**Kick-off: driverless locker delivery vehicle**

Parcel firms and grocers lack drivers for the last few kilometres. Our dealers want a driverless electric road vehicle that comes to the recipients, who take their goods from its lockers. We plan 200 a year. Small dealer workshops will repair it with hand tools, so parts that wear or get knocked must come off.

- **Load:** twenty separately locked lockers, 200 kg in all. Some must take a parcel 270 wide, 450 high and 380 mm deep. All openings lie 600 to 1,350 mm above the road.
- **Driving:** 15 km/h, 4.5 kW rated traction power, six hours on a charge. Loaded, it starts on a 20% ramp and stays parked there without power. Traffic keeps left.
- **Supply:** 76.8 V nominal, which the dealers' test gear serves. One person changes the battery without lifting it; an ordinary socket recharges it overnight.
- **Size:** 2,500 mm long, at most 1,200 wide with the wheels straight and 2,100 high, under 600 kg empty. Loaded ground clearance at least 130 mm. Turning radius at most 3.5 m at the outer front wheel.
- **Safety:** bystanders on either side can stop it, and so does touching something ahead. With its power gone, staff can still push it and empty it.
- **Weather:** 0 to 40 °C, rain and hosing to IPX5.
- **Must fit:** dealers' wheels, four M12 x 1.5 bolts on a 100 mm circle; and the driving kit's lidar, 103 mm across and 72 high, with a 1/4-20 thread and holes for two 4 mm pins 88.9 mm apart. It needs a clear view all round.
- **Money:** works cost 28,000 euros without the driving kit; 250,000 euros for all tooling.

We have our own machining, fabrication, paint and assembly shops, and regular suppliers of castings, forgings, plastics, composites, rubber, springs, electronics and harnesses.

The designer's answer:

**Twenty doors above the wheels**

The lockers set the layout, so I start with them. If they reached down between the wheels, the arches would leave 1,620 - 2 x 316 = 988 mm of length, enough for two columns 355 wide. Above the tyres I get five. A tyre is 556 mm high and rises about 45 in bump, to some 600; the deck frame's underside is at 640 and the locker floor at 682.

Opening on one side only would suit the kerb. But twenty doors in five columns 540 high means four to a column, each about 130 high, and no large parcel fits. So the cells stand back to back: five large ones on the left, and five medium and ten small on the right. A large opening is 300 x 508 with at least 420 behind it. The price is that fifteen doors face the traffic, and route planning must choose stops where that is safe. Nobody should stand in a live lane, so the controller keeps those latches shut unless the stop is mapped as clear of traffic on that side; some addresses then lose these lockers.

The space under the deck takes the battery between the axles, the drive behind it and the steering in front. That keeps the heaviest unit low.

My first mass budget is 490 kg empty. Counting wiring and fixings raises it to about 540, so I size everything for 740 kg laden.

**Frame and skins for 200 a year**

The tooling sum decides the construction. A pressed or moulded body shell would swallow it. I weld a ladder from S355 box tube, 40 x 60 x 2.5, with a deck frame mostly of 30 x 30 x 2 above it, all sawn and jigged. The lockers are screwed down near the ends of four deck beams, and I let those points carry everything. At 2 g, some 265 kg of lockers and parcels puts 650 N on each of eight points, 58 mm from the deck rail: 38 N m, or about 31 MPa with the beam's 14 mm holes taken out. The suspension loads these tubes more: a laden 2 g bump brings them to an estimated half of their yield. Repeated bumps tire welds well below that, so their fatigue life has to be worked out before release.

Above the deck the frame is welded 6063 aluminium tube, which saves weight where it would raise the centre of mass.

For the skins I weigh injection moulding, glass fibre and vacuum forming. Moulds for panels up to 1.8 m long break the budget, and hand lay-up costs labour on every vehicle. I form 3 mm ABS, with ASA for the sun-facing roof and smoked polycarbonate round the lamps and over the displays. Only the roof arch's shell and the sensor pod are injection moulded, in aluminium tools.

The white wings, right side and bumpers get knocked, so they hang on bonded brackets screwed to the frame. The right side is 1,777 long; from its middle, 889 x 0.00008 x 20 K = 1.4 mm of growth, and the foam pads give 2, which is used up at 28 K. In the sun on a 40 °C day the panel can pass that, so it needs thicker pads. The red pillars and side bands and the black roof are bonded for good. They seal well, but a dealer must cut a damaged one off. They too must be screwed on, over sponge seals that have to pass the hosing.

**Doors that fail locked**

The doors are folded 1.5 mm 5052 boxes, closed by a liner and hung on one stainless pin per column side. Press-brake work needs no tool of its own for the three sizes. Each has a bought 12 V latch that stays locked without power. If power is gone, a hand lever behind the battery hatch pulls all twenty through cables: about 280 N with friction, over 6.5:1, is 43 N by hand.

The locker module is built and tested on the bench. Eight M8 screws in 16 mm holes hold it, so it can float 4 mm each way to meet the body.

**Drive**

The ramp asks 740 x 9.81 x 0.196 = 1,423 N, or 396 N m at wheels of 278 mm radius; rolling resistance makes it about 426. Two hub motors would each have to give 213 N m without gears, and would add unsprung mass and a second inverter. One bought 4.5 kW motor with a 10:1 reducer and differential gives about 285 N m rated and 615 at peak. It climbs the ramp on peak torque only, so long steep climbs are out.

A rigid rear axle would be cheaper, but would carry the 31 kg drive unit unsprung. I mount the unit on rubber in the frame and use an H-shaped lower arm and an upper link on each side. Each cardan shaft carries 308 N m at peak against its 400. On a 30 mm stub that is 20.5 kN at the keys; two of them share it at about 170 MPa, and one alone would bear twice that.

A spring-applied brake on the motor parks the vehicle. One of 45 N m would hold 45 x 10 = 450 N m against the ramp's 396, and a spare 14% is too thin for a brake that wears. I take 60 N m: 600 / 396 = 1.5. A second lever lifts it for pushing, with about 51 N by hand. It acts through the differential, so both rear tyres need grip. If a stop button dropped it at speed, 600 / 0.278 = 2,160 N would lock rear tyres that carry only 540 x 9.81 / 2 = 2,650 N empty. So its coil runs on 12 V and holds it off until the motor stands. The safety relay cuts that feed 1.5 s after a stop, so the service brakes must be done by then: from 15 km/h that asks 4.2 / 1.5 = 2.8 m/s², and 4.7 down the ramp. The tyres' grip has to be tried on a wet ramp, nose down.

**Steering and front corners**

Struts carry the front wheels, with one lower arm each. The steering axis leans 12 degrees and meets the road about 2 mm from the tyre's middle. Turning a standing tyre then asks roughly 0.8 x 1,815 N x 0.044 m = 64 N m; I allow 100. Straight ahead, two pivots on 109 mm arms need about 1.9 kN from the rack. On lock the inner lever shrinks to 54 mm and the need rises to 2.9 kN, above the rack's rated 2.5 but under its 4.0 peak, so parking on lock must be brief.

Springs give about 45 N/mm at a front wheel. The payload's 490 N per wheel takes 11 mm of the 45 mm bump travel.

Knuckles and hub carriers are milled from 6061, since forging dies don't pay at 400 a year. Wheels are sand cast in A356; 800 a year doesn't justify a permanent mould. Their wells thicken toward the spokes, which feed the bead seats as the metal freezes. Dampers, calipers, rack and sealed hub bearings are bought, so dealers can get them.

**A 108 kg battery for one person**

Nobody lifts this, so it is a drawer. Four 19.2 V, 170 Ah modules make 13 kWh. The pack rides on eight track rollers and needs a pull of about 30 N once unplugged. It comes out through the left side, catches again at 300 mm with its weight still inside the outermost rollers, then rolls onto a trolley. An 8 mm hardened pin holds it in; at 8 g sideways it sees 8.5 kN, or 169 MPa in shear. Pulling the pack also isolates the traction circuit.

**Eyes, stops and cables**

The lidar stands on an arch, on an aluminium seat 1,754 above the road, over 200 mm clear of the tallest aerial. On the roof itself the aerials would stand in its view. Four stop buttons sit in the upper side bands, and a contact edge runs along the front bar and round both corners. Either drops the drive and applies the brakes; steering stays live 1.5 s longer. Steering and service brakes run on 12 V with a lead battery behind them, so losing the traction supply doesn't take them too.

Looms are tied under the deck beams; power cables and rear brake hoses run there in screwed clips. Power plugs there are sealed. Once the front wheels and their liners, the lamp fascia and the plate holder are off, the front bumper comes away with four screws and four plug pairs, giving access to the fuse box.

**Assembly**

Weld and coat the frame; fit drive, drawer runners and low electrics; then the corners, upper frame and deck. Roof and lockers follow, then side panels, bumpers and screens. Battery, hatch, liners and sills come next, and the wheels last.

**Against the memo**

None of the changes I ask for is in the model that follows yet. Three hold up only series production: upper skins that screw on, brake discs that slip on from outside, and front strut screws within reach.

- Lockers, payload and parcel: met; openings lie between about 700 and 1,207 mm.
- Traffic on the left: open. Only five lockers face the kerb; the dealers must say whether that is enough where the others stay shut, or the layout must change.
- Speed and power: met; 143 rpm is 15 km/h, at 4.5 kW.
- Supply voltage: met, 4 x 19.2 = 76.8 V.
- Six hours: to be tested; 13 kWh allows 2.2 kW on average.
- Recharge: to be tested; it takes 11 hours at 1.2 kW, before losses. If the dealers' nights are shorter, the charger must be larger.
- Battery change: to be tested with the trolley, which has yet to be drawn.
- Length: not secured at 2,499.5 mm nominal, as build tolerances can use up the last 0.5; the contact bar must move back. Width 1,035 over the sensor pod, measured with the wheels straight, and height 1,826: met. On full lock the front tyres span about 1,230.
- Mass: about 540 kg by estimate; to be weighed.
- Clearance: met, 163 - 11 = 152 mm loaded.
- Turning radius: met, 1,620 / sin 33° = 3.0 m.
- Ramp: starting met by calculation. Parked, the brake holds 1.5 times what the ramp asks, but the rear tyres' grip in the wet is to be tested.
- Stops, pushing and emptying without power: provided in part; to be tested, including that the electric service brake lets go, and that after a stop the vehicle stands before the parking brake drops. The contact edge feels only what reaches down to 188 mm, so the bumper needs one too. If the steering's 18:1 worm won't turn backwards, the rack needs a release for pushing.
- IPX5 and temperature: to be tested, including sun on the long panels.
- Wheels: bolts met. The dealers must confirm that their wheels fit the hub's 56 mm spigot and clear the caliper, which our spokes pass by 4 mm.
- Lidar: interface met, and view too: beside its arch nothing tops 1,606 mm, and its seat is at 1,754.
- Repair with hand tools: partly missed. Screens, wheels, calipers and rear dampers unscrew, as do lower panels and bumpers once wheels and liners are off; the right side also needs the battery and undertrays out. The front struts' top screws lie under the deck, so the lockers and deck must come out first; those screws must move within reach from the wheel arch. But the upper skins must be cut off, and brake discs, which sit behind the pressed-in hubs, need a press, as do bearings and bushes. The discs must slip on over the hubs from outside, which moves the hub faces and speed sensors. Bearings and bushes we sell ready pressed into exchange arms, and into knuckles and carriers complete with their hubs.
- Cost: not costed; the 28,000 euros and the 250,000 for tooling both need quotes before release. Sawn tube, folded sheet, formed skins and sand-cast wheels serve both.

The weakest point is tipping. With the laden centre of mass an estimated 630 mm high, it tips at 425 / 630 = 0.67 g, and 15 km/h on full lock would ask 0.75 to 0.8. So the controller slows it to about 9 km/h there, which leaves 0.8 x (9 / 15)² = 0.29 g.

design.py (build123d, millimetres) builds the pieces and their assembly, and ends with product, the parts list, where each made piece names the folder of its shop programs. Its other words: bodies: what moves as one, the first standing still; joins: how the copies of a body hold; joints: a tree, each at 0 in the pose drawn; stops: copies that meet at the end of a range; loops: pins that close a linkage; couples: gears, screws, belts and cables; rolls: how it runs on the floor; springs: their two ends; cables: drawn only; order: each copy with the way it comes from, and how far; show: about six seconds of the product at work; along: threaded on before the wire is fixed; carries: the load of its use; yearly: how many are made in a year; spec: the ratings, loads, sizes and flows of such a product; drives: what moves each axis; tools: tool points with their payload; harnesses: wires and cables with their ends, holds and runs, cut to length. Part 1 of 7:

FILE: design.py
"""Driverless locker vehicle: a steered, rear-driven electric base with twenty lockers under formed skins.

The nose points to -Y, the kerb (left) side is +X, and the origin lies on the road midway between the axles.
"side" is 1 on the left and -1 on the right; "end" is -1 at the nose and 1 at the tail.
"""

import contextlib
import functools
import math

from build123d import *


# ================================================================ main sizes
WHEELBASE, TRACK, TYRE_D, TYRE_W = 1620, 850, 556, 125  # tyres 125/60 R16
AXLE_Y, AXLE_Z = WHEELBASE / 2, TYRE_D / 2
BAY_Y, BELT_Z, BAY_TOP = 890, 682, 1226  # the cargo bay: half its length, its lower and its upper seam
X, Y, Z, ORIGIN = Vector(1, 0, 0), Vector(0, 1, 0), Vector(0, 0, 1), Vector(0, 0, 0)
SIDES, ENDS = (1, -1), (-1, 1)
HAND, WHERE = {1: "left", -1: "right"}, {-1: "front", 1: "rear"}
PILOT, CLEAR = 3.8, {3: 3.4, 4: 4.5, 5: 5.5, 6: 6.6, 8: 9, 10: 11, 12: 13}  # holes for tapping screws and for bolts
RIVNUT_D, RIVNUT_L, CLINCH_D = {5: 7, 8: 11}, {5: 12, 8: 16}, 6.4  # thin walls take rivet nuts or clinch nuts
SLEEVE_D, DECK_BOSS, DECK_HOLE = 14, (28, 36), 36  # the boss: its collar and its length
LOCKER_HOLE, LOCKER_WASHER = 16, (8.4, 30, 3)  # the locker module floats 4 mm each way on its screws
SEAT_TIGHT, JOURNAL_TIGHT, LEAD_IN = 0.06, 0.03, 1  # interference of pressed bearings, bushes and ball joints, and the chamfer of a bore

# ================================================================ frame
RAIL, TUBE, WIDE = (40, 60, 2.5), (30, 30, 2), (60, 30, 2)  # box sections: width, height, wall
RAIL_Z, DECK_Z = 210, 655  # centre heights of the ladder and of the deck frame
RAIL_FOOT, RAIL_TOP = RAIL_Z - RAIL[1] / 2, RAIL_Z + RAIL[1] / 2
HALF_RAIL, HALF_TUBE = RAIL[0] / 2, TUBE[0] / 2
DECK_FOOT, DECK_TOP = DECK_Z - HALF_TUBE, DECK_Z + HALF_TUBE
FRAME_X, CROSS_Y, END_BEAM_X, END_POST_X = 440, 435, 330, 165
SIDE_RAIL_X, DECK_RAIL_X = FRAME_X - HALF_RAIL, FRAME_X - HALF_TUBE
RAIL_X, END_Y = {-1: 110, 1: 150}, {-1: 1150, 1: 1085}  # the ladder is narrower in front
BEAM_L, BULKHEAD_Y = 2 * (DECK_RAIL_X - HALF_TUBE), 895
TOWER_T, TRAY_T = 6, 3
LOCKER_BOLT_X, DECK_SCREW_X, UPPER_X, FOOT_BOLT_X = 352, 385, 370, (318, 340)
SILL_SCREW_Y, UNDER_SCREW_Y = (-340, 0, 340), (-370, -50, 50, 370)
SIDE_BRACKET_Y, MIDDLE_BRACKET_Y, CORNER_BRACKET_Y, FOOT_BRACKET_Z, LID_BRACKET_Z, FLOOR_SCREW_Y = (510, 635), 145, 1010, 320, 410, 950
FASCIA_BRACKET_X, GLASS_BRACKET_X, SKIRT_BRACKET_X, BAR_ARM_X = 205, 120, 240, (270, 300)
FRONT_TRAY_Y, FRONT_TRAY_X = (-1120, -465), 120
SHELF_X, RESERVOIR_Y, RESERVOIR_SCREW_Y, TOW_BOSS = 232, -330, (-38, -58), (28, 30)

# ================================================================ wheels and hubs
WHEEL_X, WHEEL_OFFSET = TRACK / 2, 28
BEAD_R, FLANGE_R, WELL_R, RIM_W, RIM_WALL = 202.8, 220.1, 182, 89, 7  # ETRTO rim 16 x 3.5 J, with two humps
BEAD_TAPER, HUMP_R, HUMP_AT, WELL_LEAN = 5, 202.3, (12, 14, 16, 19), 26  # from the flange: the seat's end, the hump's foot, crest and edge
HEEL_R, ROLL_R, LIP_R, LIP_W = 3, 9.5, 2, 12  # the J flange: its heel, its roll, the round of its edge, and its width
WELL_WALL, FLANK_DEPTH = 9, 10  # the well and its outer flank thicken toward the spokes, which feed the bead seats as the casting freezes
SPOKES, SPOKE_W, NAVE_D, NAVE_T = 6, (27, 50), 132, 22
VALVE_R, VALVE_D, VALVE_SEAT = 191, 11.3, (17, 3.5)  # for a TR413 valve: the well's flank is spot-faced to that wall
WHEEL_PCD, SPIGOT_D, BOLT_SEAT, BOLT_POCKET, BOLT_CONE, BOLT_PITCH = 100, 56, 15, 26, 23, 1.5  # four M12 x 1.5 with 60 degree seats on a 100 circle
FACE_X = WHEEL_X + WHEEL_OFFSET
HUB_FLANGE, HUB_STEP, HUB_NECK, HUB_THREAD = (124, 12), (86, 11), 45, 10
DISC_D, DISC_T, DISC_PCD, TONE_R = 230, 3.6, 72, 62
DISC_X = FACE_X - HUB_FLANGE[1] - HUB_STEP[1] - DISC_T
BEARING, STUB_D, STUB_L, KEY = (35, 64, 37), 30, 30, (8, 7, 28, 4)  # DAC 3564 hub bearing, two DIN 6885 keys
UPRIGHT_X, UPRIGHT_W, UPRIGHT_BORE, UPRIGHT_TAP = (366, 408), 96, 56, 20  # faces of knuckle and carrier
PLATE_T, PLATE_BOLTS, CALIPER_BOLTS, PISTON_R, CALIPER_W = 6, (32, 34), (90, 36), 100, 31  # the spokes pass the caliper by 4

# ================================================================ suspension, steering and drive
EYE_D, EYE_BORE, EYE_L, BUSH_L, PIVOT_HOLE, STRUT_HOLE = 34, 26, 40, 44, 12.2, 10.2
CLEVIS_T, CLEVIS_W, CLEVIS_REACH, CLEVIS_PLAY = 4, 36, 32, 1.2  # drilled in line after welding; the bolt draws the ears onto the bush
ARM_T, REAR_ARM_T, PIVOT_Z, LINK_Z = 10, 12, 202, 380
EYE_Y = (UPRIGHT_W + BUSH_L) / 2
INNER_EYE_Y = {-1: 70, 1: 100}
PIVOT_X = {end: RAIL_X[end] + HALF_RAIL + CLEVIS_REACH for end in ENDS}
REAR_ARM, DAMPER_AT, DAMPER_TOP_X, DAMPER_TUBE_L, DAMPER_STROKE = 180, 120, 290, 278, (-13, 29)  # strokes: rebound and bump
LINK_POST_X = PIVOT_X[1] - CLEVIS_REACH - HALF_TUBE
BALL, BALL_D, SOCKET_D, KNUCKLE_FOOT = (384, 182), 26, 40, 68  # lower ball joint: out and up
BALL_PIN, PINCH_W, PINCH_H, PINCH_SLITS, PINCH_OFFSET, PINCH_HOLE = (17, 24), 36, 22, (4, 3), 10.5, 8.4  # the bolt shuts two ears, and lies in the pin's groove
KINGPIN = 12  # inclination of the steering axis
BOSS_S, BOSS_W, STRUT_FOOT_S, STRUT_D = (150, 210), 56, 158, 36  # heights along that axis
CLAMP_W, CLAMP_REACH, CLAMP_BOLTS = 52, 37, ((21.5, 173), (25, 198))  # the strut's slit clamp; its bolts, inward and up: the lower lies in the tube's groove
SEAT_S, STRUT_TUBE_S, STRUT_TOP_S, STRUT_STROKE, MOUNT_PCD = (284, 420), 366, 442, (-20, 44), 66
STEER_ARM, STEER_ARM_S, STEER_ARM_T, ROD_DROP = (-13, 109), 124, 12, 22  # the rod's pin: inward and aft of the axis
STEER_FOOT_T, STEER_SCREW, STEER_TAP, ROD_TAPER = 10, (376, -34), 26, (13.2, 12)  # the arm's third screw, and the pin's 1:10 taper
STEER_SCREW_S = (162, 186)  # its other two, in the solid half of the strut's boss
RACK_Y, RACK_Z, RACK_BALL_X, RACK_STROKE, RACK_BODY_X, RACK_FEET = -700, 286, 160, 62, 76, (55, 38)
FRONT_SPRING = dict(wire=9.5, outer=76, active_coils=5.5, free_length=158, fitted_length=SEAT_S[1] - SEAT_S[0])
REAR_SPRING, REAR_SEAT = dict(wire=11, outer=72, active_coils=6, free_length=155, fitted_length=140), 198
JOINT_X, YOKE_D, YOKE_GAP = 124, 56, 24  # inner cardan joint; the shaft is as long as the arms
DRIVE_D, MOTOR_Y, REDUCER_Y, REDUCER_X, RATIO = 166, (520, 700), 900, 66, 10
MOUNT_D, MOUNT_H, DRIVE_BRACKET_T, DRIVE_BRACKET_REACH, DRIVE_BOLTS = 40, 20, 5, 40, ((45, 25), (25, 50))

# ================================================================ battery drawer
PACK, PACK_Z, PACK_T, PACK_CORNER, LID_PLAY, LID_LIP = (740, 600, 190), 312, 3, 8, 2, 20
PACK_SEAL, LID_STOP, LID_SCREW_IN = (22, 3), (10, 2), 9  # rim and seal are equally wide; the lid squeezes the seal from 3 to 2, onto the heads of its nuts
VENT_D, VENT_AT, CASE_STUD_AT, GAS_SLOTS = 40, (220, 80), (-240, 70), (8, 90, 4)  # the slots in the undertray: width, length, count
RUNNER_Y, RUNNER_Z, RUNNER_W, RUNNER_FOOT, RUNNER_H, RUNNER_L = 349, RAIL_TOP + RAIL[1], 26, 36, 50, 800
RUNNER_PLAY, RUNNER_LIFT, RUNNER_SLOT, RUNNER_BOLT_X = 2, 1.5, 15, (110, 350)  # beside and over a strip; each runner is set to a gauge, by 3 mm each way
ROLLER_D, ROLLER_W, ROLLER_X = 26, 12, (-320, -20, 200, 380)
ROLLER_COLLAR, ROLLER_STUD, ROLLER_THREAD, ROLLER_SPACER = 0.6, 23, 12, (10.2, 20, 10)  # KR26: the spacer covers the stud's plain shank
STRIP, STRIP_SCREW_X, PLUNGER_X, PLUNGER_HOLE, PLUNGER_BOSS = (720, 25, 20), (-300, -100, 100, 280), 330, 8.5, (36, 20, 12)
SEALING_WASHER, WASHER_M8 = (8.7, 14, 1), (8.4, 16, 1.6)
PULL_OUT, CATCH_HOLE, PLUNGER_DEPTH, STRIP_MITRE, STRIP_R = 300, 14, 9, 45, 3  # drawn out so far, the pack is off its dock and the plunger drops in again
MODULE, MODULE_AT, POLE = (290, 270, 150), (50, 150, 140), 110  # place: the group's middle, half pitches
BMS, DOCK_Z, DOCK_X, DOCK_PLUG, DOCK_FUNNEL, BUFFER_D, BUFFER_AT = (96, 320, 150), 385, -410, (90, 40), 4, 30, (70, 336)

# ================================================================ upper frame
CEILING_Z, SHEET_T, FOOT_T = 1230, 2, 6
UPPER_Y, ROOF_RAIL_Z = BULKHEAD_Y + SHEET_T + HALF_TUBE, CEILING_Z + SHEET_T + HALF_TUBE
FLOOR_TOP, ROOF_RAIL_TOP = DECK_TOP + SHEET_T, ROOF_RAIL_Z + HALF_TUBE
BOW_Y, ROOF_BRACKET_X, HEAD_BRACKET_X, BROW_BRACKET_X, ARCH_TUBE, STAY_D = (-600, 330), 250, 200, 75, (60, 30, 3), 16
ROOF_RAIL_X = UPPER_X + HALF_TUBE - ARCH_TUBE[0] / 2  # the rails are of the arch beam's tube, flush with the posts' outer faces
BULKHEAD_SCREW_Z, CEILING_SCREW_Y = (720, 880, 1190), (-780, -420, 160, 780)
PILLAR_BRACKET_Z, BAND_BRACKET_Y = (780, 975, 1170), (-640, 220, 640)
DECK_T, DECK_RIB_H, DECK_RIB_W, DECK_RIB_SLOPE, DECK_RIB_X = 4, 5, 70, 20, (-300, -180, -60, 60, 180, 300)

# ================================================================ lockers
COLUMNS, COLUMN_PITCH, DOOR_GAP, DOOR_X, DOOR_LEAN = 5, 355, 4, 482, 3.7
DOOR_W, DOOR_T, DOOR_FLANGE, HEEL_FLANGE = COLUMN_PITCH - DOOR_GAP, 1.5, 16, 12
DOOR_H = {"Large": 536, "Medium": 262, "Small": 133}
DOOR_STACK = {1: ("Large",), -1: ("Medium", "Small", "Small")}  # from the floor up
PIN_D, PIN_AT, FACE_DEPTH, LUG_T = 4, (10, -9), 20.5, 3
OPENING_W, OPENING_INSET, CELL_W, WALL_T, WALL_FLANGE = 300, 14, 316, 1.5, 20
DOOR_LINER_T, DOOR_LINER_H, GASKET_W, GASKET_LIP, GASKET_T = 1.2, 14.8, 6, 4, 6  # a shut door squeezes its gasket by 30%
TETHER_AT, TETHER_DROP, TETHER_HOLE = (-30, -40), 12, 4.2  # its rivets: along the door and into the cell
LOCKER_FLOOR, LOCKER_ROOF, LOCKER_Y = BELT_Z + SHEET_T, 1208, 890
LATCH, LATCH_SCREWS, LATCH_STROKE, STRIKER = (19, 64, 56), (22, 66), 7, (3, 20, 46)
LOCK_WIRE_X, LOCK_BOARD = 330, (100, 260)
RELEASE, RELEASE_COUPLING, RELEASE_Y, RELEASE_X, BAY_SEAL = (60, 80, 14), 32, 815, 392, (8, 1)  # the seal: its width, and how far it is drawn into the wall
BADGE_AT, BADGE_D = (-140, 502), 30

# ================================================================ body lines
SKIN, SEAM, BOND = 3, 3, 0.08  # wall of the formed panels, the gap between two of them, and the glue line
GAP = SEAM / 2
NOSE_LINE = [(180, 1266), (430, 1288), (680, 1270), (1080, 1176), (1480, 1004)]  # height, distance from the middle
TAIL_LINE = [(180, 1160), (450, 1178), (680, 1172), (1080, 1130), (1480, 1050)]
SIDE_LINE = [(180, 474), (480, 488), (682, 482), (954, 466), (1226, 447), (1480, 424)]  # height, half width
ROOF_LINE = [(-1000, 1444), (-300, 1480), (400, 1468), (1100, 1408)]  # place along the body, height
NOSE_CROWN, TAIL_CROWN, ROOF_CROWN, CROWN_AT = 44, 22, 18, 400  # fall from the centre line at that distance
BROW_R, NAPE_R, NOSE_EDGE_R, TAIL_EDGE_R, FULLNESS = 215, 270, 135, 105, 2.3
SIDE_TAPER, TAPER_FROM, TAPER_OVER = 16, 700, 500
ARCH_R, FLARE, FLARE_LIP, FLARE_W = 316, 15, 12, 70
SCOOP_DEPTH, SCOOP_Z, SCOOP_Y = 12, (325, 385, 445), (455, 310)  # foot, deepest line and crease; half length at foot and crease
SKIRT_Z, SILL_TOP, SILL_X, SILL_Y = 192, 296, (452, 480), 488
BLACK_X, GLASS_TOP, FASCIA_Z, FASCIA_R = (395, 365), 1312, 515, 70  # half width of the black band at the belt and on the roof
SCREEN_RAKE = 18.5
REACH = 1600  # of trimming cuts
HATCH_Y, HATCH_SWING, LOCK_AT = (-352, 400), 105, (24, 622)
HINGE_Y, HINGE_SCREW = 200, 8
FLAP_AT, FLAP_D, INLET_AT = (488, 496), 116, (482, 508)
CAP_SPIGOT, CAP_RING, CAP_RING_X = 39.6, (36, 2.5), FRAME_X + 18  # the ring seals the cap and holds it in the inlet
TAIL_LID, RADAR_COVER = (245, 376), (88, 374, 464)  # half width, heights
TOW_AT, TOW_CAP_D, SILL_COVER_H = (60, 222), 55, 44
BRACKET_T, BRACKET_W, BRACKET_HOLE, STRAP = 2, 40, 12, (36, 30)
PAD, PAD_AT, PAD_GAP = (40, 22, 3), 16, 2.3  # an elastic bond, which lets a long panel grow 2 mm each way with heat
BRACKETS = {  # reach, lip and the lip's lean
    "Side": (68, 28, -2.5), "Crown": (80, 28, -17), "Foot": (68, 28, 15), "Sill": (68, 28, 2.5), "Lid": (100, 28, 2.5),
    "Nose": (125, 28, 7.5), "Tail": (95, 28, 4), "Screen foot": (135, 44, -8.5), "Rear foot": (102, 44, -3.5),
    "Front fascia": (125, 28, 7.5), "Rear fascia": (95, 28, 4), "Brow": (200, 34, 0),
    "Screen head": (197, 28, 27), "Rear head": (177, 28, 28), "Roof": (224, 34, -2.5), "Nape": (165, 28, -30), "Pillar": (50, 28, -0.5), "Band": (50, 28, -4.5),
}
COVER_BRACKETS = {  # those that come off with their cover: its end, their place across and up, and whether the lip hangs
    "Screen foot": (-1, GLASS_BRACKET_X, FLOOR_TOP, False), "Front fascia": (-1, FASCIA_BRACKET_X, FLOOR_TOP, True), "Nose": (-1, SKIRT_BRACKET_X, RAIL_TOP, False),
    "Rear foot": (1, GLASS_BRACKET_X, FLOOR_TOP, False), "Rear fascia": (1, FASCIA_BRACKET_X, FLOOR_TOP, True), "Tail": (1, SKIRT_BRACKET_X, RAIL_TOP, False),
}
TONGUE, TONGUE_CRANK, SCREEN_SWING, KEY_HOLE = (30, 24, 17), 10, 5, 11  # a screen hooks behind the roof's edge and swings in
COVER_ROD, DOME_THREAD, LID_BRACKET_AFT = 505, 6, 8  # the tail cover's screws stand aft of the rods
TONGUE_AT, TONGUE_DEPTH, TONGUE_LEAN = (130, GLASS_TOP - 18), {-1: 3.55, 1: 3.05}, {-1: 2.4, 1: -2.7}

# ================================================================ outside fittings
LAMP_AT, LAMP_D, LAMP_PCD, FOG_AT, FOG_D = (326, 596), 102, 70, (338, 432), 60
LAMP_PLATE = (385, 535, 665)  # half width and heights
SONAR_AT = {-1: ((205, 436), (448, 482)), 1: ((190, 292), (412, 270))}
SIDE_SONAR_AT, TAIL_SONAR_Z, SONAR_PLATE = {-1: (-515, 567), 1: (550, 592)}, 315, (56, 50)
STOP_AT, EYE_AT, FENDER_EYE_AT, MARKER_AT = ((-806, 1270), (842, 1264)), ((-728, 1270), (770, 1264)), (-1045, 628), (-393, 622)
FASCIA_EYE_Z, FITTING_D, EYE_FLANGE, FAIRING, BEZEL = 642, 22, 38, (52, 52, 6), (48, 62, 5)  # the fairing: width, tail and height
EYE_PEG, EYE_PEG_D = (0, 15.5, 0), 3  # clocks a camera in its panel
REFLECTOR_AT, REFLECTOR = (62, 1275), (158, 22, 5)
GRILLE_AT, GRILLE = (-986, 874), (72, 122, 1)
BROW = dict(foot=(290, -1066, -780, 1290), top=(255, -1018, -800, 1428))  # half width, front, back, height
BROW_WINDOW = (96, 62, 1380)
DOME_Y, DOME_D, PLINTH_D, PLINTH_H, FIN_Y, STOP_LAMP_Z = (-650, 760), 150, 200, 22, 20, 1342
HOOP_Y, HOOP_DEPTH, HOOP_EDGE, HOOP_WALL, ARCH_LINER_T = -262, (200, 130), 14, 3, 2  # the roof arch: its depth at foot and crown
ROOF_SEAM_Y = HOOP_Y - 45
HOOP_OUT = [(274, 1450), (272, 1515, 70), (178, 1650, 400), (84, 1740, 50), (0, 1740)]
HOOP_IN = [(238, 1450), (236, 1505, 50), (154, 1622, 400), (70, 1696, 30), (0, 1696)]
CORE_LINE, CORE_D, CORE_R, CORE_Y = [(254, 1510), (165, 1637), (77, 1721)], 16, 50, 15
HOOP_NOTCH, HOOP_NOTCH_W, HOOP_CAP_D = (246, 55, 1520), 12, 84
LIDAR_D, LIDAR_H, LIDAR_SEAT, LIDAR_WIRE_Y, LIDAR_LEAD_Y, LIDAR_HOLE = 103, 72, (100, 25), 44, 35, 7
DOWEL_D, DOWEL_L, DOWEL_DEPTH, DOWEL_PITCH = 4, 12, 8, 88.9  # the base of a VLP-16 lidar: two pins 3.5 inch apart
SCREEN, SCREEN_AT, PICTURE = (490, 286, 46), (441, -140, 1463), (240, 145)  # the housing, the middle of its back, the lit area
STAY_Y, STAY_Z, SCREEN_WIRE_Z, SCREEN_FOOT = 140, (1335, 1395), 1375, (330, 1353, 1484)  # the foot: width and heights
SCREEN_T, TOUCH_T, TOUCH_SCREW = 2.5, 22, 100
NOTICE, NOTICE_T, SIDE_NOTICE_H = (262, 704, 868), 1.5, 90  # two locker doors swing out under the side notice
PLATE_HOLDER, PLATE_Y, PLATE_BOLT_Z = (480, 204, 352), -1302, 282
BAR_D, BAR_WALL, BAR_Z, BAR_R, BAR_LINE, CONTACT_EDGE = 28, 2, 177, 60, [(190, -1285), (452, -1255), (472, -1175)], (20, 22)  # the edge: how far it stands out, and its height
POD_AT, POD_D, POD_NOTCH, POD_DRAFT, POD_Z = (484, 1000), 92, 30, 1, (1092, 1112, 1168, 1236)
DISPLAY, DISPLAY_Z, DISPLAY_LEAN, DISPLAY_ARM, DISPLAY_FOOT = (640, 160, 18), 1000, 9, 185, (-62, -92)
CONTROLLER = (200, 110)

# ================================================================ cable clips and service panel
CLIP_T, CLIP_WALL, CLIP_EYE, SADDLE_H, SADDLE_TIE, KNUCKLE_CLIP_Y, KNUCKLE_CLIP_TAP = 2, 2.5, 9.5, 7, 10, 30, 13  # the eye: from the bundle's skin to the screw
CLIP_D = {"Hose clip": 6, "Feed clip": 10, "Battery clip": 18, "Trunk clip": 21}
BUS_X, SENSOR_X, HOSE_X, INNER_X, OUTER_X = CLIP_X = (30, 90, 130, 190, 320)  # screw holes under each beam, on both sides
HOSE_STAY_X, FEED_Z, FEED_FALL, POST_SADDLE_Z = 200, (450, 485), 15, 560
SERVICE_X, SERVICE_Y, SERVICE_Z, KEY_AT, LEVER_Y, LEVER_Z = 415, 90, 520, (135, 580), 350, (545, 600)
LEVER, LEVER_PIVOT, LEVER_ARM, LEVER_SWING, BOWDEN_D = 140, 28, 20, 45, 6


# ================================================================ parts list and build record
STEEL, STRONG, SHEET, BAR, ALLOY = "mild steel S235", "structural steel S355", "aluminium 5052-H32", "aluminium 6061-T6", "alloy steel 42CrMo4"
BLACK, GLOSS, WHITE, RED, GREY, YELLOW = "#17181a paint", "#0c0d10 plastic", "#f1f0ea paint", "#d2213a paint", "#a9adb1 paint", "#e6df12 plastic"
PIECES, PLACES, BODIES, JOINS, STEPS, MOUNTS, STUDS = {}, {}, {"frame": []}, [], [[]], {}, {}
JOINTS, LOOPS, STOPS, SPRINGS, DRIVES, COUPLES, TETHERS = [], [], [], [], [], [], []


def piece_name(function):
    return " ".join(w.capitalize() if w[0] == "m" and w[1:2].isdigit() else w for w in function.__name__[5:].capitalize().split("_"))


def made(material, finish):
    """Enters a made piece in the parts list."""
    def enter(function):
        PIECES[piece_name(function)] = {"folder": function.__name__[5:], "material": material, "finish": finish}
        return function
    return enter


def bought(what, grams=None, finish=None, **more):
    """Enters a bought piece in the parts list."""
    def enter(function):
        PIECES[piece_name(function)] = {k: v for k, v in dict(bought=what, grams=grams, finish=finish, **more).items() if v}
        return function
    return enter


def tapped(d, spots, way, depth, male=False, pitch=None):
    """The threads of a piece, each from its mouth along the way."""
    pitch = pitch or {3: 0.5, 4: 0.7, 5: 0.8, 6: 1, 8: 1.25, 10: 1.5, 12: 1.75}[d]
    return [{"male": male, "d": d, "pitch": pitch, "from": list(Vector(p)), "to": list(Vector(p) + way * depth)} for p in spots]


def at(spot, z=Z, x=None):
    """A place, with the ways in which the piece's Z and X point."""
    z = Vector(z).normalized()
    return Plane(Vector(spot), x_dir=x or (X - z * z.X if abs(z.X) < 0.9 else Y - z * z.Y), z_dir=z).location


def spot(place, *p):
    return (place * Pos(*p)).position


def way_of(place, way=Z):
    return spot(place, way) - place.position


def place_of(copy):
    name, number = copy.rsplit("-", 1)
    return PLACES[name][int(number) - 1]


def put(name, place, body="frame", **joins):
    """One more copy, and what it is joined to."""
    PLACES.setdefault(name, []).append(place)
    copy = f"{name}-{len(PLACES[name])}"
    BODIES.setdefault(body, []).append(copy)
    for kind, others in joins.items():
        JOINS.extend([copy, other, kind] for other in ([others] if isinstance(others, str) else others))
    return copy


def step(copies, way, travel):
    STEPS[-1].append({"put": list(copies), "from": list(Vector(way).normalized()), "travel": travel} if STEPS[-1] else {"put": list(copies)})
    return copies


def lead(copies, *moves):
    """Copies that go in by several moves, given from their place outward."""
    STEPS[-1].append({"put": copies, "path": [list(move) for move in moves]})


def stick_mounts(pieces, *moves):
    """The step at which these pieces get their cable tie mounts."""
    lead([], *moves)
    MOUNTS.update(dict.fromkeys(pieces, STEPS[-1][-1]["put"]))


def screw_clips(name, pieces, *moves):
    """The two steps at which these pieces get their saddles or clips of that name, and the screws."""
    for part in (name, "Panel screw"):
        lead([], *moves)
    MOUNTS.update({(name, piece): [last["put"] for last in STEPS[-1][-2:]] for piece in pieces})


def fit(name, place, way=Z, travel=60, body="frame", **joins):
    """A copy that goes in by itself."""
    return step([put(name, place, body, **joins)], way, travel)[0]


def fasten(name, place, spots=(ORIGIN,), way=Z, body="frame", then=(), **joins):
    """Screws or nuts at spots of a place. They come from the way that their heads face; then: further moves into the open."""
    length, copies = name.rpartition("x")[2], [put(name, place * at(p, way), body, **joins) for p in spots]
    out, travel = way_of(place, way), int(length) + 4 if length.isdigit() else 30
    lead(copies, out * travel, *then) if then else step(copies, out, travel)


@contextlib.contextmanager
def aside(name, way=Z, travel=100, path=()):
    """What is fitted inside is built on the bench, and then goes in as one: straight, or by the moves of a path."""
    STEPS.append([])
    yield
    steps = STEPS.pop()
    moves = {"path": [list(move) for move in path]} if path else {"from": list(Vector(way).normalized()), "travel": travel}
    STEPS[-1] += [{"group": name, "steps": steps}, {"put": ["@" + name]} | (moves if STEPS[-1] else {})]


HERE = Location()


# ================================================================ features
def block(x0, x1, y0, y1, z0, z1, mode=Mode.ADD):
    """A box between two corners."""
    (x0, x1), (y0, y1), (z0, z1) = sorted((x0, x1)), sorted((y0, y1)), sorted((z0, z1))
    add(Solid.make_box(x1 - x0, y1 - y0, z1 - z0, Plane((x0, y0, z0))), mode=mode)


def pocket(*corners):
    block(*corners, Mode.SUBTRACT)


def rod(start, way, d, a, b, mode=Mode.ADD):
    """A round boss along a line, from a to b."""
    way = Vector(way).normalized()
    add(Solid.make_cylinder(d / 2, abs(b - a), Plane(Vector(start) + way * min(a, b), z_dir=way)), mode=mode)


def holes(spots, way, d, a, b):
    """Holes along one way, from a to b past each spot."""
    if spots:
        add([Solid.make_cylinder(d / 2, abs(b - a), Plane(Vector(p) + way * min(a, b), z_dir=way)) for p in spots], mode=Mode.SUBTRACT)


def bore(start, way, d, a, b):
    holes([start], way, d, a, b)


def blind_holes(spots, way, d, depth):
    """They end in the drill's point."""
    holes(spots, way, d, 0, depth)
    add([Solid.make_cone(d / 2, 0, 0.3 * d, Plane(Vector(p) + way * depth, z_dir=way)) for p in spots], mode=Mode.SUBTRACT)


def cone(start, way, d0, d1, length, mode=Mode.SUBTRACT):
    """A taper along a line, from the diameter d0 at its start."""
    add(Solid.make_cone(d0 / 2, d1 / 2, length, Plane(Vector(start), z_dir=way)), mode=mode)


def lead_in(mouth, way, d):
    cone(mouth, way, d + 2 * LEAD_IN, d - 2 * LEAD_IN, 2 * LEAD_IN)


def ball(centre, d, mode=Mode.ADD):
    add(Pos(centre) * Solid.make_sphere(d / 2), mode=mode)


def outline(plane, points, r=0.0):
    """A polygon on a plane. Its corners have the radius r, or their own as a third number."""
    corners, edges, ends = [Vector(*p[:2]) for p in points], [], []
    for k, (p, here) in enumerate(zip(points, corners)):
        radius = p[2] if len(p) > 2 else r
        back, on = (corners[k - 1] - here).normalized(), (corners[(k + 1) % len(corners)] - here).normalized()
        half = math.radians(back.get_angle(on)) / 2
        tangent = radius / math.tan(half)
        ends.append((here + back * tangent, here + on * tangent))
        if radius:
            edges.append(Edge.make_three_point_arc(ends[k][0], here + (back + on).normalized() * (radius / math.sin(half) - radius), ends[k][1]))
    edges += [Edge.make_line(ends[k - 1][1], ends[k][0]) for k in range(len(ends)) if (ends[k - 1][1] - ends[k][0]).length > 1e-6]
    return plane * Face(Wire(edges))


def prism(plane, points, a, b, r=0.0, mode=Mode.ADD):
    """That polygon, extruded from a to b along the plane's normal."""
    extrude(outline(plane.offset(min(a, b)), points, r), amount=abs(b - a), dir=plane.z_dir, mode=mode)


def turned(points, mode=Mode.ADD):
    """A profile of radii and heights, revolved about Z."""
    revolve(outline(Plane.XZ, points), Axis.Z, mode=mode)


def folded(plane, line, t, r, a, b):
    """Sheet that lies to the left of a folded line, with inside radius r, from a to b along the plane's normal."""
    points = [Vector(*p) for p in line]
    ways = [(q - p).normalized() for p, q in zip(points, points[1:])]
    near, far = [], []
    for p, before, after in zip(points, [ways[0], *ways], [*ways, ways[-1]]):
        turn, q = before.cross(after).Z, p + Z.cross(before + after) * (t / (1 + before.dot(after)))
        near.append((p.X, p.Y, 0 if abs(turn) < 1e-9 else r + t * (turn > 0)))
        far.append((q.X, q.Y, 0 if abs(turn) < 1e-9 else r + t * (turn < 0)))
    prism(plane, near + far[::-1], a, b)


def pan(length, width, t, along_x, along_y, relief=None):
    """Sheet on Z = 0 with four flanges folded up; their heights are given for the low and the high end of each axis."""
    x, y, relief = length / 2, width / 2, relief or 2.5 * t
    folded(Plane.XZ, [(-x, along_x[0]), (-x, 0), (x, 0), (x, along_x[1])], t, t, 2 * t - y, y - 2 * t)
    folded(Plane.YZ, [(-y, along_y[0]), (-y, 0), (y, 0), (y, along_y[1])], t, t, 2 * t - x, x - 2 * t)
    for sx, sy, _ in four(1, 1):
        pocket(sx * (x - relief), sx * x, sy * (y - relief), sy * y, 0, max(*along_x, *along_y))


def box_tube(section, a, b, **drilled):
    """Box tube along X. Holes (place, diameter, offset) go in its top, bottom, near (-Y) or far (+Y) wall."""
    w, h, wall = section
    prism(Plane.YZ, rect(w, h), a, b, 1.5 * wall)
    prism(Plane.YZ, rect(w - 2 * wall, h - 2 * wall), a, b, 0.5 * wall, Mode.SUBTRACT)
    for name, row in drilled.items():
        way, across, out = {"top": (Z, Y, h), "bottom": (-Z, Y, h), "near": (-Y, Z, w), "far": (Y, Z, w)}[name]
        for x, d, *offset in row:
            bore(X * x + across * sum(offset), way, d, out / 2 - wall - 0.5, out)


def rect(w, h, x=0.0, y=0.0):
    return [(x - w / 2, y - h / 2), (x + w / 2, y - h / 2), (x + w / 2, y + h / 2), (x - w / 2, y + h / 2)]


def between(x0, x1, y0, y1):
    return [(x0, y0), (x1, y0), (x1, y1), (x0, y1)]


def both(half):
    """A symmetric outline from its half at +X."""
    return [*half, *[(-p[0], *p[1:]) for p in reversed(half) if p[0]]]


def above_and_below(half):
    """A symmetric outline from its half at +Y."""
    return [*half, *[(p[0], -p[1], *p[2:]) for p in reversed(half) if p[1]]]


def ring(d, count, z=0.0, first=0.0):
    return [(d / 2 * cos(first + 360 * k / count), d / 2 * sin(first + 360 * k / count), z) for k in range(count)]


def hexagon(across_flats):
    return [p[:2] for p in ring(across_flats / cos(30), 6)]


def four(x, y, z=0.0):
    return [(sx * x, sy * y, z) for sx in (-1, 1) for sy in (-1, 1)]


def pairs(places, *rest):
    return [(s * p, *rest) for p in places for s in (-1, 1)]


def spaced(a, b, count):
    return [a + (b - a) * k / (count - 1) for k in range(count)]


def sin(degrees):
    return math.sin(math.radians(degrees))


def cos(degrees):
    return math.cos(math.radians(degrees))


def tan(degrees):
    return math.tan(math.radians(degrees))


# ================================================================ standard parts
# Bolts and hubs have self-locking nuts. Machine screws go in with medium thread-locker, and the wheel bolts dry at 100 N m:
# that is 30 kN, and 105 MPa on their cones.
def screw(kind, d, length):
    head, high, key = {
        "cap": {6: (10, 6, 5), 8: (13, 8, 6)},
        "button": {3: (5.7, 1.65, 2), 4: (7.6, 2.2, 2.5), 5: (9.5, 2.75, 3), 6: (10.5, 3.3, 4), 8: (14, 4.4, 5)},
        "hex": {10: (16, 6.4, 0), 12: (18, 7.5, 0)},
    }[kind][d]
    with BuildPart() as part:
        turned([(0, 0), (d / 2, 0), (d / 2, 0.5 - length), (d / 2 - 0.5, -length), (0, -length)])
        if kind == "hex":
            prism(Plane.XY, hexagon(head), 0, high)
        else:
            rim, crown = (0.9 * high, 0.45 * head) if kind == "cap" else (0.3 * high, 0.28 * head)
            turned([(0, 0), (head / 2, 0), (head / 2, rim), (crown, high), (0, high)])
            prism(Plane.XY, hexagon(key), 0.45 * high, high, mode=Mode.SUBTRACT)
    return part.part


def lock_nut(d):
    across, flats, high = {6: (10, 5.2, 7), 8: (13, 6.8, 9.2), 10: (16, 8.4, 11.4), 12: (18, 10.8, 14.4)}[d]
    with BuildPart() as part:
        prism(Plane.XY, hexagon(across), 0, flats)
        rod(ORIGIN, Z, across - 2, flats, high)
        bore(ORIGIN, Z, d, 0, high)
    return part.part


def tapping_screw():
    with BuildPart() as part:
        turned([(0, -13), (0.5, -13), (2.4, -9.2), (2.4, 0), (4.55, 0), (4.55, 2.3), (3, 4), (0, 4)])
        pocket(-2.2, 2.2, -0.5, 0.5, 2, 4)
        pocket(-0.5, 0.5, -2.2, 2.2, 2, 4)
    return part.part


@bought("TAPPING 4.8x13", finish="zinc steel")
def make_panel_screw():
    return tapping_screw()


@bought("TAPPING 4.8x13", finish="blackened steel")
def make_trim_screw():
    return tapping_screw()


@bought("wafer-head tapping screw 4.8 x 13, head 10 x 1.2", 2, "zinc steel", threads=tapped(4.8, [ORIGIN], -Z, 13, True, -1.6))
def make_wafer_screw():
    with BuildPart() as part:
        turned([(0, -13), (0.5, -13), (2.4, -9.2), (2.4, 0), (5, 0), (5, 0.5), (3.5, 1.2), (0, 1.2)])
        prism(Plane.XY, hexagon(2.5), -1, 1.2, mode=Mode.SUBTRACT)
    return part.part


def washer(inner, outer, t):
    with BuildPart() as part:
        turned(between(inner / 2, outer / 2, 0, t))
    return part.part


@bought("ISO7089 M8")
def make_washer_m8():
    return washer(*WASHER_M8)


@bought("heavy washer 8.4 x 30 x 3, stainless", 15, "stainless steel")
def make_locker_washer():
    return washer(*LOCKER_WASHER)


@bought("flush knurled rivet nut M8, steel", 6, "zinc steel", threads=tapped(8, [ORIGIN], -Z, RIVNUT_L[8]))
def make_rivet_nut_m8():
    with BuildPart() as part:
        turned(between(4, RIVNUT_D[8] / 2, -RIVNUT_L[8], 0))
    return part.part


@bought("flush knurled rivet nut M5, closed end, steel", 2, "zinc steel", threads=tapped(5, [ORIGIN], -Z, RIVNUT_L[5]))
def make_rivet_nut_m5():
    with BuildPart() as part:
        rod(ORIGIN, -Z, RIVNUT_D[5], 0, RIVNUT_L[5] + 2)
        chamfer(part.edges().sort_by(Axis.Z)[0], 1)
        bore(ORIGIN, -Z, 5, 0, RIVNUT_L[5])
    return part.part


@bought("CLINCH M5")
def make_clinch_nut():
    with BuildPart() as part:
        turned([(2.5, -0.9), (CLINCH_D / 2, -0.9), (CLINCH_D / 2, 0), (4.35, 0), (4.35, 2), (2.5, 2)])
    return part.part


@bought("STUD M6x16")
def make_earth_stud():
    with BuildPart() as part:
        turned([(0, 0), (3, 0), (3, 15.4), (2.4, 16), (0, 16)])
    return part.part


@bought("ISO7040 M6")
def make_nut_m6():
    return lock_nut(6)


@bought("ISO7040 M8")
def make_nut_m8():
    return lock_nut(8)


@bought("ISO7040 M10")
def make_nut_m10():
    return lock_nut(10)


@bought("ISO7040 M12")
def make_nut_m12():
    return lock_nut(12)


@bought("ISO4017 M10x30")
def make_bolt_m10x30():
    return screw("hex", 10, 30)


@bought("ISO4017 M10x70")
def make_bolt_m10x70():
    return screw("hex", 10, 70)


@bought("ISO4017 M12x70")
def make_bolt_m12x70():
    return screw("hex", 12, 70)


@bought("ISO4017 M12x160")
def make_bolt_m12x160():
    return screw("hex", 12, 160)


@bought("ISO4017 M12x200")
def make_bolt_m12x200():
    return screw("hex", 12, 200)


@bought("ISO7380 M3x6")
def make_button_screw_m3x6():
    return screw("button", 3, 6)


@bought("ISO7380 M4x10")
def make_button_screw_m4x10():
    return screw("button", 4, 10)


@bought("ISO7380 M5x10")
def make_button_screw_m5x10():
    return screw("button", 5, 10)


@bought("ISO7380 M5x12")
def make_button_screw_m5x12():
    return screw("button", 5, 12)


@bought("ISO7380 M5x16")
def make_button_screw_m5x16():
    return screw("button", 5, 16)


@bought("ISO7380 M6x12")
def make_button_screw_m6x12():
    return screw("button", 6, 12)


@bought("ISO7380 M8x20")
def make_button_screw_m8x20():
    return screw("button", 8, 20)


@bought("ISO7380 M8x25")
def make_button_screw_m8x25():
    return screw("button", 8, 25)


@bought("ISO4762 M6x16")
def make_cap_screw_m6x16():
    return screw("cap", 6, 16)


@bought("ISO4762 M8x16")
def make_cap_screw_m8x16():
    return screw("cap", 8, 16)


@bought("ISO4762 M8x20")
def make_cap_screw_m8x20():
    return screw("cap", 8, 20)


@bought("ISO4762 M8x50")
def make_cap_screw_m8x50():
    return screw("cap", 8, 50)


# ================================================================ frame: sawn tube and cut plate, MIG welded in a jig
# Laden, a 2 g bump brings the tubes to about half their yield.
DAMPER_Y = AXLE_Y - EYE_Y
BEAM_Y, BEAMS, POSTS = (CROSS_Y / 3, CROSS_Y, DAMPER_Y), {}, {}
UNDER_BEAM = Z * -30, Y * -60, Z * 200  # the way of a clip, from its place outward
MOUNT_Y = (MOTOR_Y[0] - DRIVE_BRACKET_REACH, REDUCER_Y + DRIVE_BRACKET_REACH)
SHELF_Z = LINK_Z + HALF_TUBE
STRUT = Pos(BALL[0], 0, BALL[1] - AXLE_Z) * Rot(0, -KINGPIN, 0)  # the steering axis, seen from the middle of the axle
STRUT_TOP = spot(STRUT, 0, 0, STRUT_TOP_S)
MOUNT_TOP = DECK_FOOT - TOWER_T - AXLE_Z - STRUT_TOP.Z
SERVICE = at((SERVICE_X, 0, 0), X, Y)


@made(STRONG, BLACK)
def make_cross_member():
    with BuildPart() as part:
        box_tube(RAIL, -FRAME_X, FRAME_X)
    return part.part


@made(STRONG, BLACK)
def make_drawer_member():
    with BuildPart() as part:
        box_tube(RAIL, -FRAME_X, FRAME_X, top=pairs(RUNNER_BOLT_X, RIVNUT_D[8]))
    return part.part


@made(STRONG, BLACK)
def make_sill_block():
    with BuildPart() as part:
        box_tube(RAIL, -HALF_RAIL, HALF_RAIL, top=pairs([HINGE_SCREW], RIVNUT_D[5]))
    return part.part


@made(STRONG, BLACK)
def make_side_rail():
    with BuildPart() as part:
        box_tube(RAIL, HALF_RAIL - CROSS_Y, CROSS_Y - HALF_RAIL, bottom=[(y, RIVNUT_D[5]) for y in SILL_SCREW_Y])
    return part.part


@made(STRONG, BLACK)
def make_middle_rail():
    with BuildPart() as part:
        box_tube(RAIL, HALF_RAIL - CROSS_Y, CROSS_Y - HALF_RAIL, bottom=[(y, RIVNUT_D[5]) for y in UNDER_SCREW_Y])
    return part.part


@made(STRONG, BLACK)
def make_front_rail():
    with BuildPart() as part:
        box_tube(RAIL, AXLE_Y + HALF_RAIL - END_Y[-1], AXLE_Y - CROSS_Y - HALF_RAIL, bottom=[(0, 6)])  # with a drain
    return part.part


@made(STRONG, BLACK)
def make_rear_rail():
    with BuildPart() as part:
        box_tube(RAIL, CROSS_Y + HALF_RAIL - AXLE_Y, END_Y[1] - HALF_RAIL - AXLE_Y, top=[(y - AXLE_Y, RIVNUT_D[8]) for y in MOUNT_Y])
    return part.part


@made(STRONG, BLACK)
def make_end_beam():
    rods = [FASCIA_BRACKET_X, GLASS_BRACKET_X]
    with BuildPart() as part:
        box_tube(RAIL, -END_BEAM_X, END_BEAM_X, top=pairs([SKIRT_BRACKET_X], CLEAR[6]) + pairs(rods, KEY_HOLE), bottom=pairs([SKIRT_BRACKET_X], KEY_HOLE) + pairs(BAR_ARM_X, RIVNUT_D[8]) + pairs(rods, CLEAR[5]))
    return part.part


@made(STRONG, BLACK)
def make_post():
    with BuildPart() as part:
        liner, saddle, foot = ([(z - RAIL_TOP, PILOT)] for z in (AXLE_Z, POST_SADDLE_Z, FOOT_BRACKET_Z))  # a hole without a screw is a vent
        lid = [(LID_BRACKET_Z - RAIL_TOP, PILOT, -LID_BRACKET_AFT)]
        box_tube(TUBE, 0, DECK_FOOT - RAIL_TOP, top=liner + saddle, bottom=foot, near=lid, far=lid)
    return part.part


@made(STRONG, BLACK)
def make_deck_rail():
    with BuildPart() as part:
        box_tube(TUBE, -END_Y[-1] - HALF_TUBE, END_Y[1] + HALF_TUBE, top=pairs([FLOOR_SCREW_Y], PILOT), bottom=pairs([MIDDLE_BRACKET_Y, *SIDE_BRACKET_Y, AXLE_Y, CORNER_BRACKET_Y], PILOT) + [(RESERVOIR_Y + y, PILOT) for y in RESERVOIR_SCREW_Y])
    return part.part


@made(STRONG, BLACK)
def make_deck_beam():
    with BuildPart() as part:
        box_tube(TUBE, -BEAM_L / 2, BEAM_L / 2, top=pairs([LOCKER_BOLT_X], SLEEVE_D), bottom=pairs([LOCKER_BOLT_X], SLEEVE_D) + pairs(CLIP_X, PILOT))
    return part.part


@made(STEEL, BLACK)
def make_deck_boss():
    """Welded through a deck beam; a locker skid stands on its collar."""
    collar, length = DECK_BOSS
    with BuildPart() as part:
        turned([(4, 0), (collar / 2, 0), (collar / 2, -DECK_T), (SLEEVE_D / 2, -DECK_T), (SLEEVE_D / 2, 1 - length), (SLEEVE_D / 2 - 1, -length), (4, -length)])
    return part.part


@made(STRONG, BLACK)
def make_damper_bearer():
    with BuildPart() as part:
        box_tube(TUBE, DAMPER_Y + HALF_TUBE - AXLE_Y, BULKHEAD_Y - WIDE[0] / 2 - AXLE_Y, bottom=[(0, 6)])
    return part.part


@made(STRONG, BLACK)
def make_deck_end():
    with BuildPart() as part:
        box_tube(TUBE, -BEAM_L / 2, BEAM_L / 2, top=pairs([FASCIA_BRACKET_X, GLASS_BRACKET_X], CLEAR[6]), bottom=pairs([FASCIA_BRACKET_X, GLASS_BRACKET_X], KEY_HOLE))
    return part.part


@made(STRONG, BLACK)
def make_bulkhead_beam():
    with BuildPart() as part:
        box_tube(WIDE, -BEAM_L / 2, BEAM_L / 2, top=pairs(FOOT_BOLT_X, RIVNUT_D[8], UPPER_Y - BULKHEAD_Y) + pairs([DECK_SCREW_X], PILOT, BULKHEAD_Y - UPPER_Y), bottom=pairs(CLIP_X[:-1], PILOT))
    return part.part


@made(STRONG, BLACK)
def make_link_brace():
    with BuildPart() as part:
        box_tube(TUBE, HALF_TUBE - LINK_POST_X, LINK_POST_X - HALF_TUBE, bottom=[(0, 6)])
    return part.part


@made(STEEL, BLACK)
def make_clevis():
    half, tip = (BUSH_L + CLEVIS_PLAY) / 2 + CLEVIS_T, CLEVIS_REACH + 15
    with BuildPart() as part:
        folded(Plane.YZ, [(-half, tip), (-half, 0), (half, 0), (half, tip)], CLEVIS_T, CLEVIS_T, -CLEVIS_W / 2, CLEVIS_W / 2)
        prism(Plane.XZ, both([(CLEVIS_W / 2, 0), (CLEVIS_W / 2, tip, 15)]), -half, half, mode=Mode.INTERSECT)
        bore(Z * CLEVIS_REACH, Y, PIVOT_HOLE, -half, half)
    return part.part


@made(STRONG, BLACK)
def make_strut_tower():
    with BuildPart() as part:
        prism(Plane.XY, rect(104, 140), 0, TOWER_T, 8)
        holes(ring(MOUNT_PCD, 3), Z, CLEAR[8], 0, TOWER_T)
        bore(ORIGIN, Z, 30, 0, TOWER_T)
    return part.part


@made(STEEL, BLACK)
def make_tow_boss():
    with BuildPart() as part:
        turned(between(8, TOW_BOSS[0] / 2, 0, TOW_BOSS[1]))  # M16, for a screw-in towing eye
    return part.part

def build_frame():
    along = lambda x, y, z: at((x, y, z), Z, Y)
    cross = {1: fit("Cross member", Pos(0, CROSS_Y, RAIL_Z))}
    rails = [fit(name, along(side * x, 0, RAIL_Z), weld=cross[1], travel=70) for name, x in (("Side rail", SIDE_RAIL_X), ("Middle rail", RAIL_X[1])) for side in SIDES]
    cross[-1] = fit("Cross member", Pos(0, -CROSS_Y, RAIL_Z), -Y, weld=rails)
    member = {}
    fit("Dock plate", Pos(DOCK_X, 0, RAIL_TOP), weld=rails[1])
    for end in ENDS:
        fit("Drawer member", Pos(0, end * RUNNER_Y, RAIL_Z + RAIL[1]), weld=rails)
        for side, rail in zip(SIDES, rails):
            fit("Sill block", Pos(side * SIDE_RAIL_X, end * HINGE_Y, RAIL_Z + RAIL[1]), weld=rail)
        for side in SIDES:
            member["rail", end, side] = rail = fit(f"{WHERE[end].title()} rail", along(side * RAIL_X[end], end * AXLE_Y, RAIL_Z), Y * end, weld=cross[end])
            for s in ENDS:
                fit("Clevis", at((side * (RAIL_X[end] + HALF_RAIL), end * AXLE_Y + s * INNER_EYE_Y[end], PIVOT_Z), X * side, Z), X * side, weld=rail)
        beam = fit("End beam", Pos(0, end * END_Y[end], RAIL_Z), Y * end, weld=[member["rail", end, side] for side in SIDES])
        for side in SIDES:
            member["post", end, side] = fit("Post", at((side * DECK_RAIL_X, end * CROSS_Y, RAIL_TOP), Y * end, Z), weld=cross[end])
            member["end post", end, side] = POSTS[end, side] = fit("Post", at((side * END_POST_X, end * END_Y[end], RAIL_TOP), Y * -end, Z), weld=beam)
    POSTS["link"] = link_posts = [fit("Post", at((side * LINK_POST_X, AXLE_Y + EYE_Y, RAIL_TOP), Y, Z), weld=member["rail", 1, side]) for side in SIDES]
    braces = [fit("Link brace", Pos(0, AXLE_Y + EYE_Y, LINK_Z), Y, weld=link_posts), fit("Deck beam", Pos(0, CROSS_Y, LINK_Z), Y, weld=[member["post", 1, side] for side in SIDES])]
    fit("Power shelf", Pos(0, 0, SHELF_Z), weld=braces)
    fit("Front tray", Pos(0, 0, RAIL_TOP), weld=[member["rail", -1, side] for side in SIDES])
    fit("Inlet plate", at((FRAME_X, *INLET_AT), X), X, weld=member["post", 1, 1])
    fit("Hose stay", at((HOSE_STAY_X, -CROSS_Y, RAIL_TOP), Y, Z), weld=cross[-1])
    deck_rails = [fit("Deck rail", along(side * DECK_RAIL_X, 0, DECK_Z), weld=[member["post", end, side] for end in ENDS]) for side in SIDES]
    for end in ENDS:
        for y in BEAM_Y:
            BEAMS[end * y] = inner = fit("Deck beam", Pos(0, end * y, DECK_Z), weld=deck_rails)
        BEAMS[end * BULKHEAD_Y] = wide = fit("Bulkhead beam", at((0, end * BULKHEAD_Y, DECK_Z), Z, X * end), weld=deck_rails + link_posts * (end > 0))
        member["deck end", end] = fit("Deck end", Pos(0, end * END_Y[end], DECK_Z), weld=deck_rails + [member["end post", end, side] for side in SIDES])
        for side, post in zip(SIDES, link_posts):
            if end < 0:
                fit("Strut tower", at((side * STRUT_TOP.X, -AXLE_Y, DECK_FOOT - TOWER_T), Z, X * side), -Z, weld=[inner, wide])
            else:
                fit("Damper bearer", along(side * DAMPER_TOP_X, AXLE_Y, DECK_Z), weld=[inner, wide])
                fit("Clevis", at((side * DAMPER_TOP_X, DAMPER_Y, DECK_FOOT), -Z), -Z, weld=inner)
                fit("Clevis", at((side * (LINK_POST_X + HALF_TUBE), AXLE_Y + EYE_Y, LINK_Z), X * side, Z), X * side, weld=post)
        fit("Lamp plate", lamp_plate_place(end), Y * end, weld=[member["deck end", end]] + [member["end post", end, side] for side in SIDES])
    for x, y, _ in LOCKER_BOLTS:
        fit("Deck boss", Pos(x, y, DECK_TOP + DECK_T), weld=BEAMS[y])
    for side in SIDES:
        fit("Plate stay", at((side * END_POST_X, -END_Y[-1] - HALF_TUBE, PLATE_BOLT_Z), -Y), -Y, weld=member["end post", -1, side])
    fit("Tow boss", at((TOW_AT[0], END_Y[1] + HALF_RAIL, TOW_AT[1]), Y), Y, weld=beam)
    fit("Service panel", SERVICE, -Z, weld=[deck_rails[0], member["post", 1, 1]])


def set_rivet_nuts():
    for k, end in enumerate(ENDS):
        fasten("Rivet nut M8", HERE, pairs(FOOT_BOLT_X, end * UPPER_Y, DECK_TOP), crimp=f"Bulkhead beam-{k + 1}")
        fasten("Rod grommet", HERE, pairs([FASCIA_BRACKET_X, GLASS_BRACKET_X], end * END_Y[end], RAIL_TOP), snap=f"End beam-{k + 1}")
        fasten("Rivet nut M8", HERE, pairs(RUNNER_BOLT_X, end * RUNNER_Y, RUNNER_Z), crimp=f"Drawer member-{k + 1}")
        fasten("Rivet nut M5", Pos(SIDE_RAIL_X, end * HINGE_Y, RUNNER_Z), pairs([HINGE_SCREW], 0, 0), then=[X * 120], crimp=f"Sill block-{2 * k + 1}")
        fasten("Rivet nut M5", Pos(-SIDE_RAIL_X - HINGE_SCREW, end * HINGE_Y, RUNNER_Z), then=[X * -120], crimp=f"Sill block-{2 * k + 2}")
    for k, side in enumerate(SIDES):
        fasten("Rivet nut M8", HERE, [(side * RAIL_X[1], y, RAIL_TOP) for y in MOUNT_Y], crimp=f"Rear rail-{k + 1}")
        fasten("Rivet nut M5", HERE, [(side * SIDE_RAIL_X, y, RAIL_FOOT) for y in SILL_SCREW_Y], -Z, crimp=f"Side rail-{k + 1}")
        fasten("Rivet nut M5", HERE, [(side * RAIL_X[1], y, RAIL_FOOT) for y in UNDER_SCREW_Y], -Z, crimp=f"Middle rail-{k + 1}")
    fasten("Rivet nut M8", HERE, pairs(BAR_ARM_X, -END_Y[-1], RAIL_FOOT), -Z, crimp="End beam-1")
    screw_clips("Tie saddle", BEAMS.values(), *UNDER_BEAM)
    for end in ENDS:
        screw_clips("Tie saddle", [POSTS[end, side] for side in SIDES], Y * (-30 * end), Z * 250)


# ================================================================ wheels, hubs and brakes
HUB_BEARING = "sealed double-row hub bearing DAC35640037, 35 x 64 x 37"
BEARING_Z = UPRIGHT_X[1] - FACE_X  # hubs are drawn from the wheel's face
THREAD_Z = BEARING_Z - BEARING[2]
STUB_Z = JOINT_X + REAR_ARM + YOKE_GAP + 1 - FACE_X
WELL_Z = RIM_W / 2 - HUMP_AT[3] - (HUMP_R - WELL_R) * tan(WELL_LEAN)
VALVE = Rot(0, 0, 180 / SPOKES) * Pos(VALVE_R, 0, WELL_Z + (VALVE_R - WELL_R) * tan(WELL_LEAN)) * Rot(0, -WELL_LEAN, 0)
CONE_L, WHEEL_BOLT_L = (BOLT_CONE - 12) / 2 / tan(30), 20
KEY_Z = (STUB_Z + THREAD_Z - HUB_THREAD) / 2
WHEEL_BOLTS, DISC_BOLTS = ring(WHEEL_PCD, 4, 0, 45), ring(DISC_PCD, 4)
HUB_THREADS = tapped(12, WHEEL_BOLTS, -Z, HUB_FLANGE[1], pitch=BOLT_PITCH) + tapped(8, DISC_BOLTS, -Z, HUB_FLANGE[1] + HUB_STEP[1]) + tapped(35, [Z * THREAD_Z], -Z, HUB_THREAD, True, 1.5)


def rim_lines():
    """The tyre side of the rim, from the well over the outer flange, and its inside, from the inner flange to the outer."""
    half, back, lip, dip = RIM_W / 2, RIM_W / 2 + RIM_WALL + 1, RIM_W / 2 + LIP_W, BEAD_R - HUMP_AT[0] * tan(BEAD_TAPER)
    hump = [(r, half - z) for r, z in zip((dip, dip, HUMP_R, HUMP_R), HUMP_AT)]
    tyre_side = [(WELL_R, WELL_Z), *hump[::-1], (BEAD_R, half, HEEL_R), (FLANGE_R, half, ROLL_R), (FLANGE_R, lip, LIP_R)]
    seat, well = BEAD_R - RIM_WALL, WELL_R - WELL_WALL
    flange = lambda s: [(FLANGE_R - 6, s * lip, LIP_R), (FLANGE_R - 10, s * back, 4), (seat + 1, s * back, 5)]
    inside = [*flange(-1), (seat - 1, 14 - half), (well + 1, -WELL_Z - 5), (well - 1, WHEEL_OFFSET - 4), (seat - 1, half - FLANK_DEPTH), *flange(1)[::-1]]
    return tyre_side, inside


def wheel_centre():
    """The nave and the spokes, which widen toward the rim; all have draft."""
    back, root, tip = WHEEL_OFFSET - 4, 30, BEAD_R - 4
    turned([(0, WHEEL_OFFSET), (NAVE_D / 2 - 2, WHEEL_OFFSET), (NAVE_D / 2 - 2, back), (NAVE_D / 2 + 3, back), (NAVE_D / 2, WHEEL_OFFSET + BOLT_SEAT + 2, 3), (36, WHEEL_OFFSET + BOLT_SEAT + 3), (33, WHEEL_OFFSET + NAVE_T), (0, WHEEL_OFFSET + NAVE_T)])
    sections = [outline(Plane.YZ.offset(r), both([(w / 2, back), (w / 2 - 2, top - 4), (w / 2 - 7, top)])) for r, w, top in zip((root, tip), SPOKE_W, (WHEEL_OFFSET + NAVE_T - 2, RIM_W / 2 + 6))]
    spoke = Solid.make_loft([s.outer_wire() for s in sections], True)
    add([Rot(0, 0, 360 * k / SPOKES) * spoke for k in range(SPOKES)])
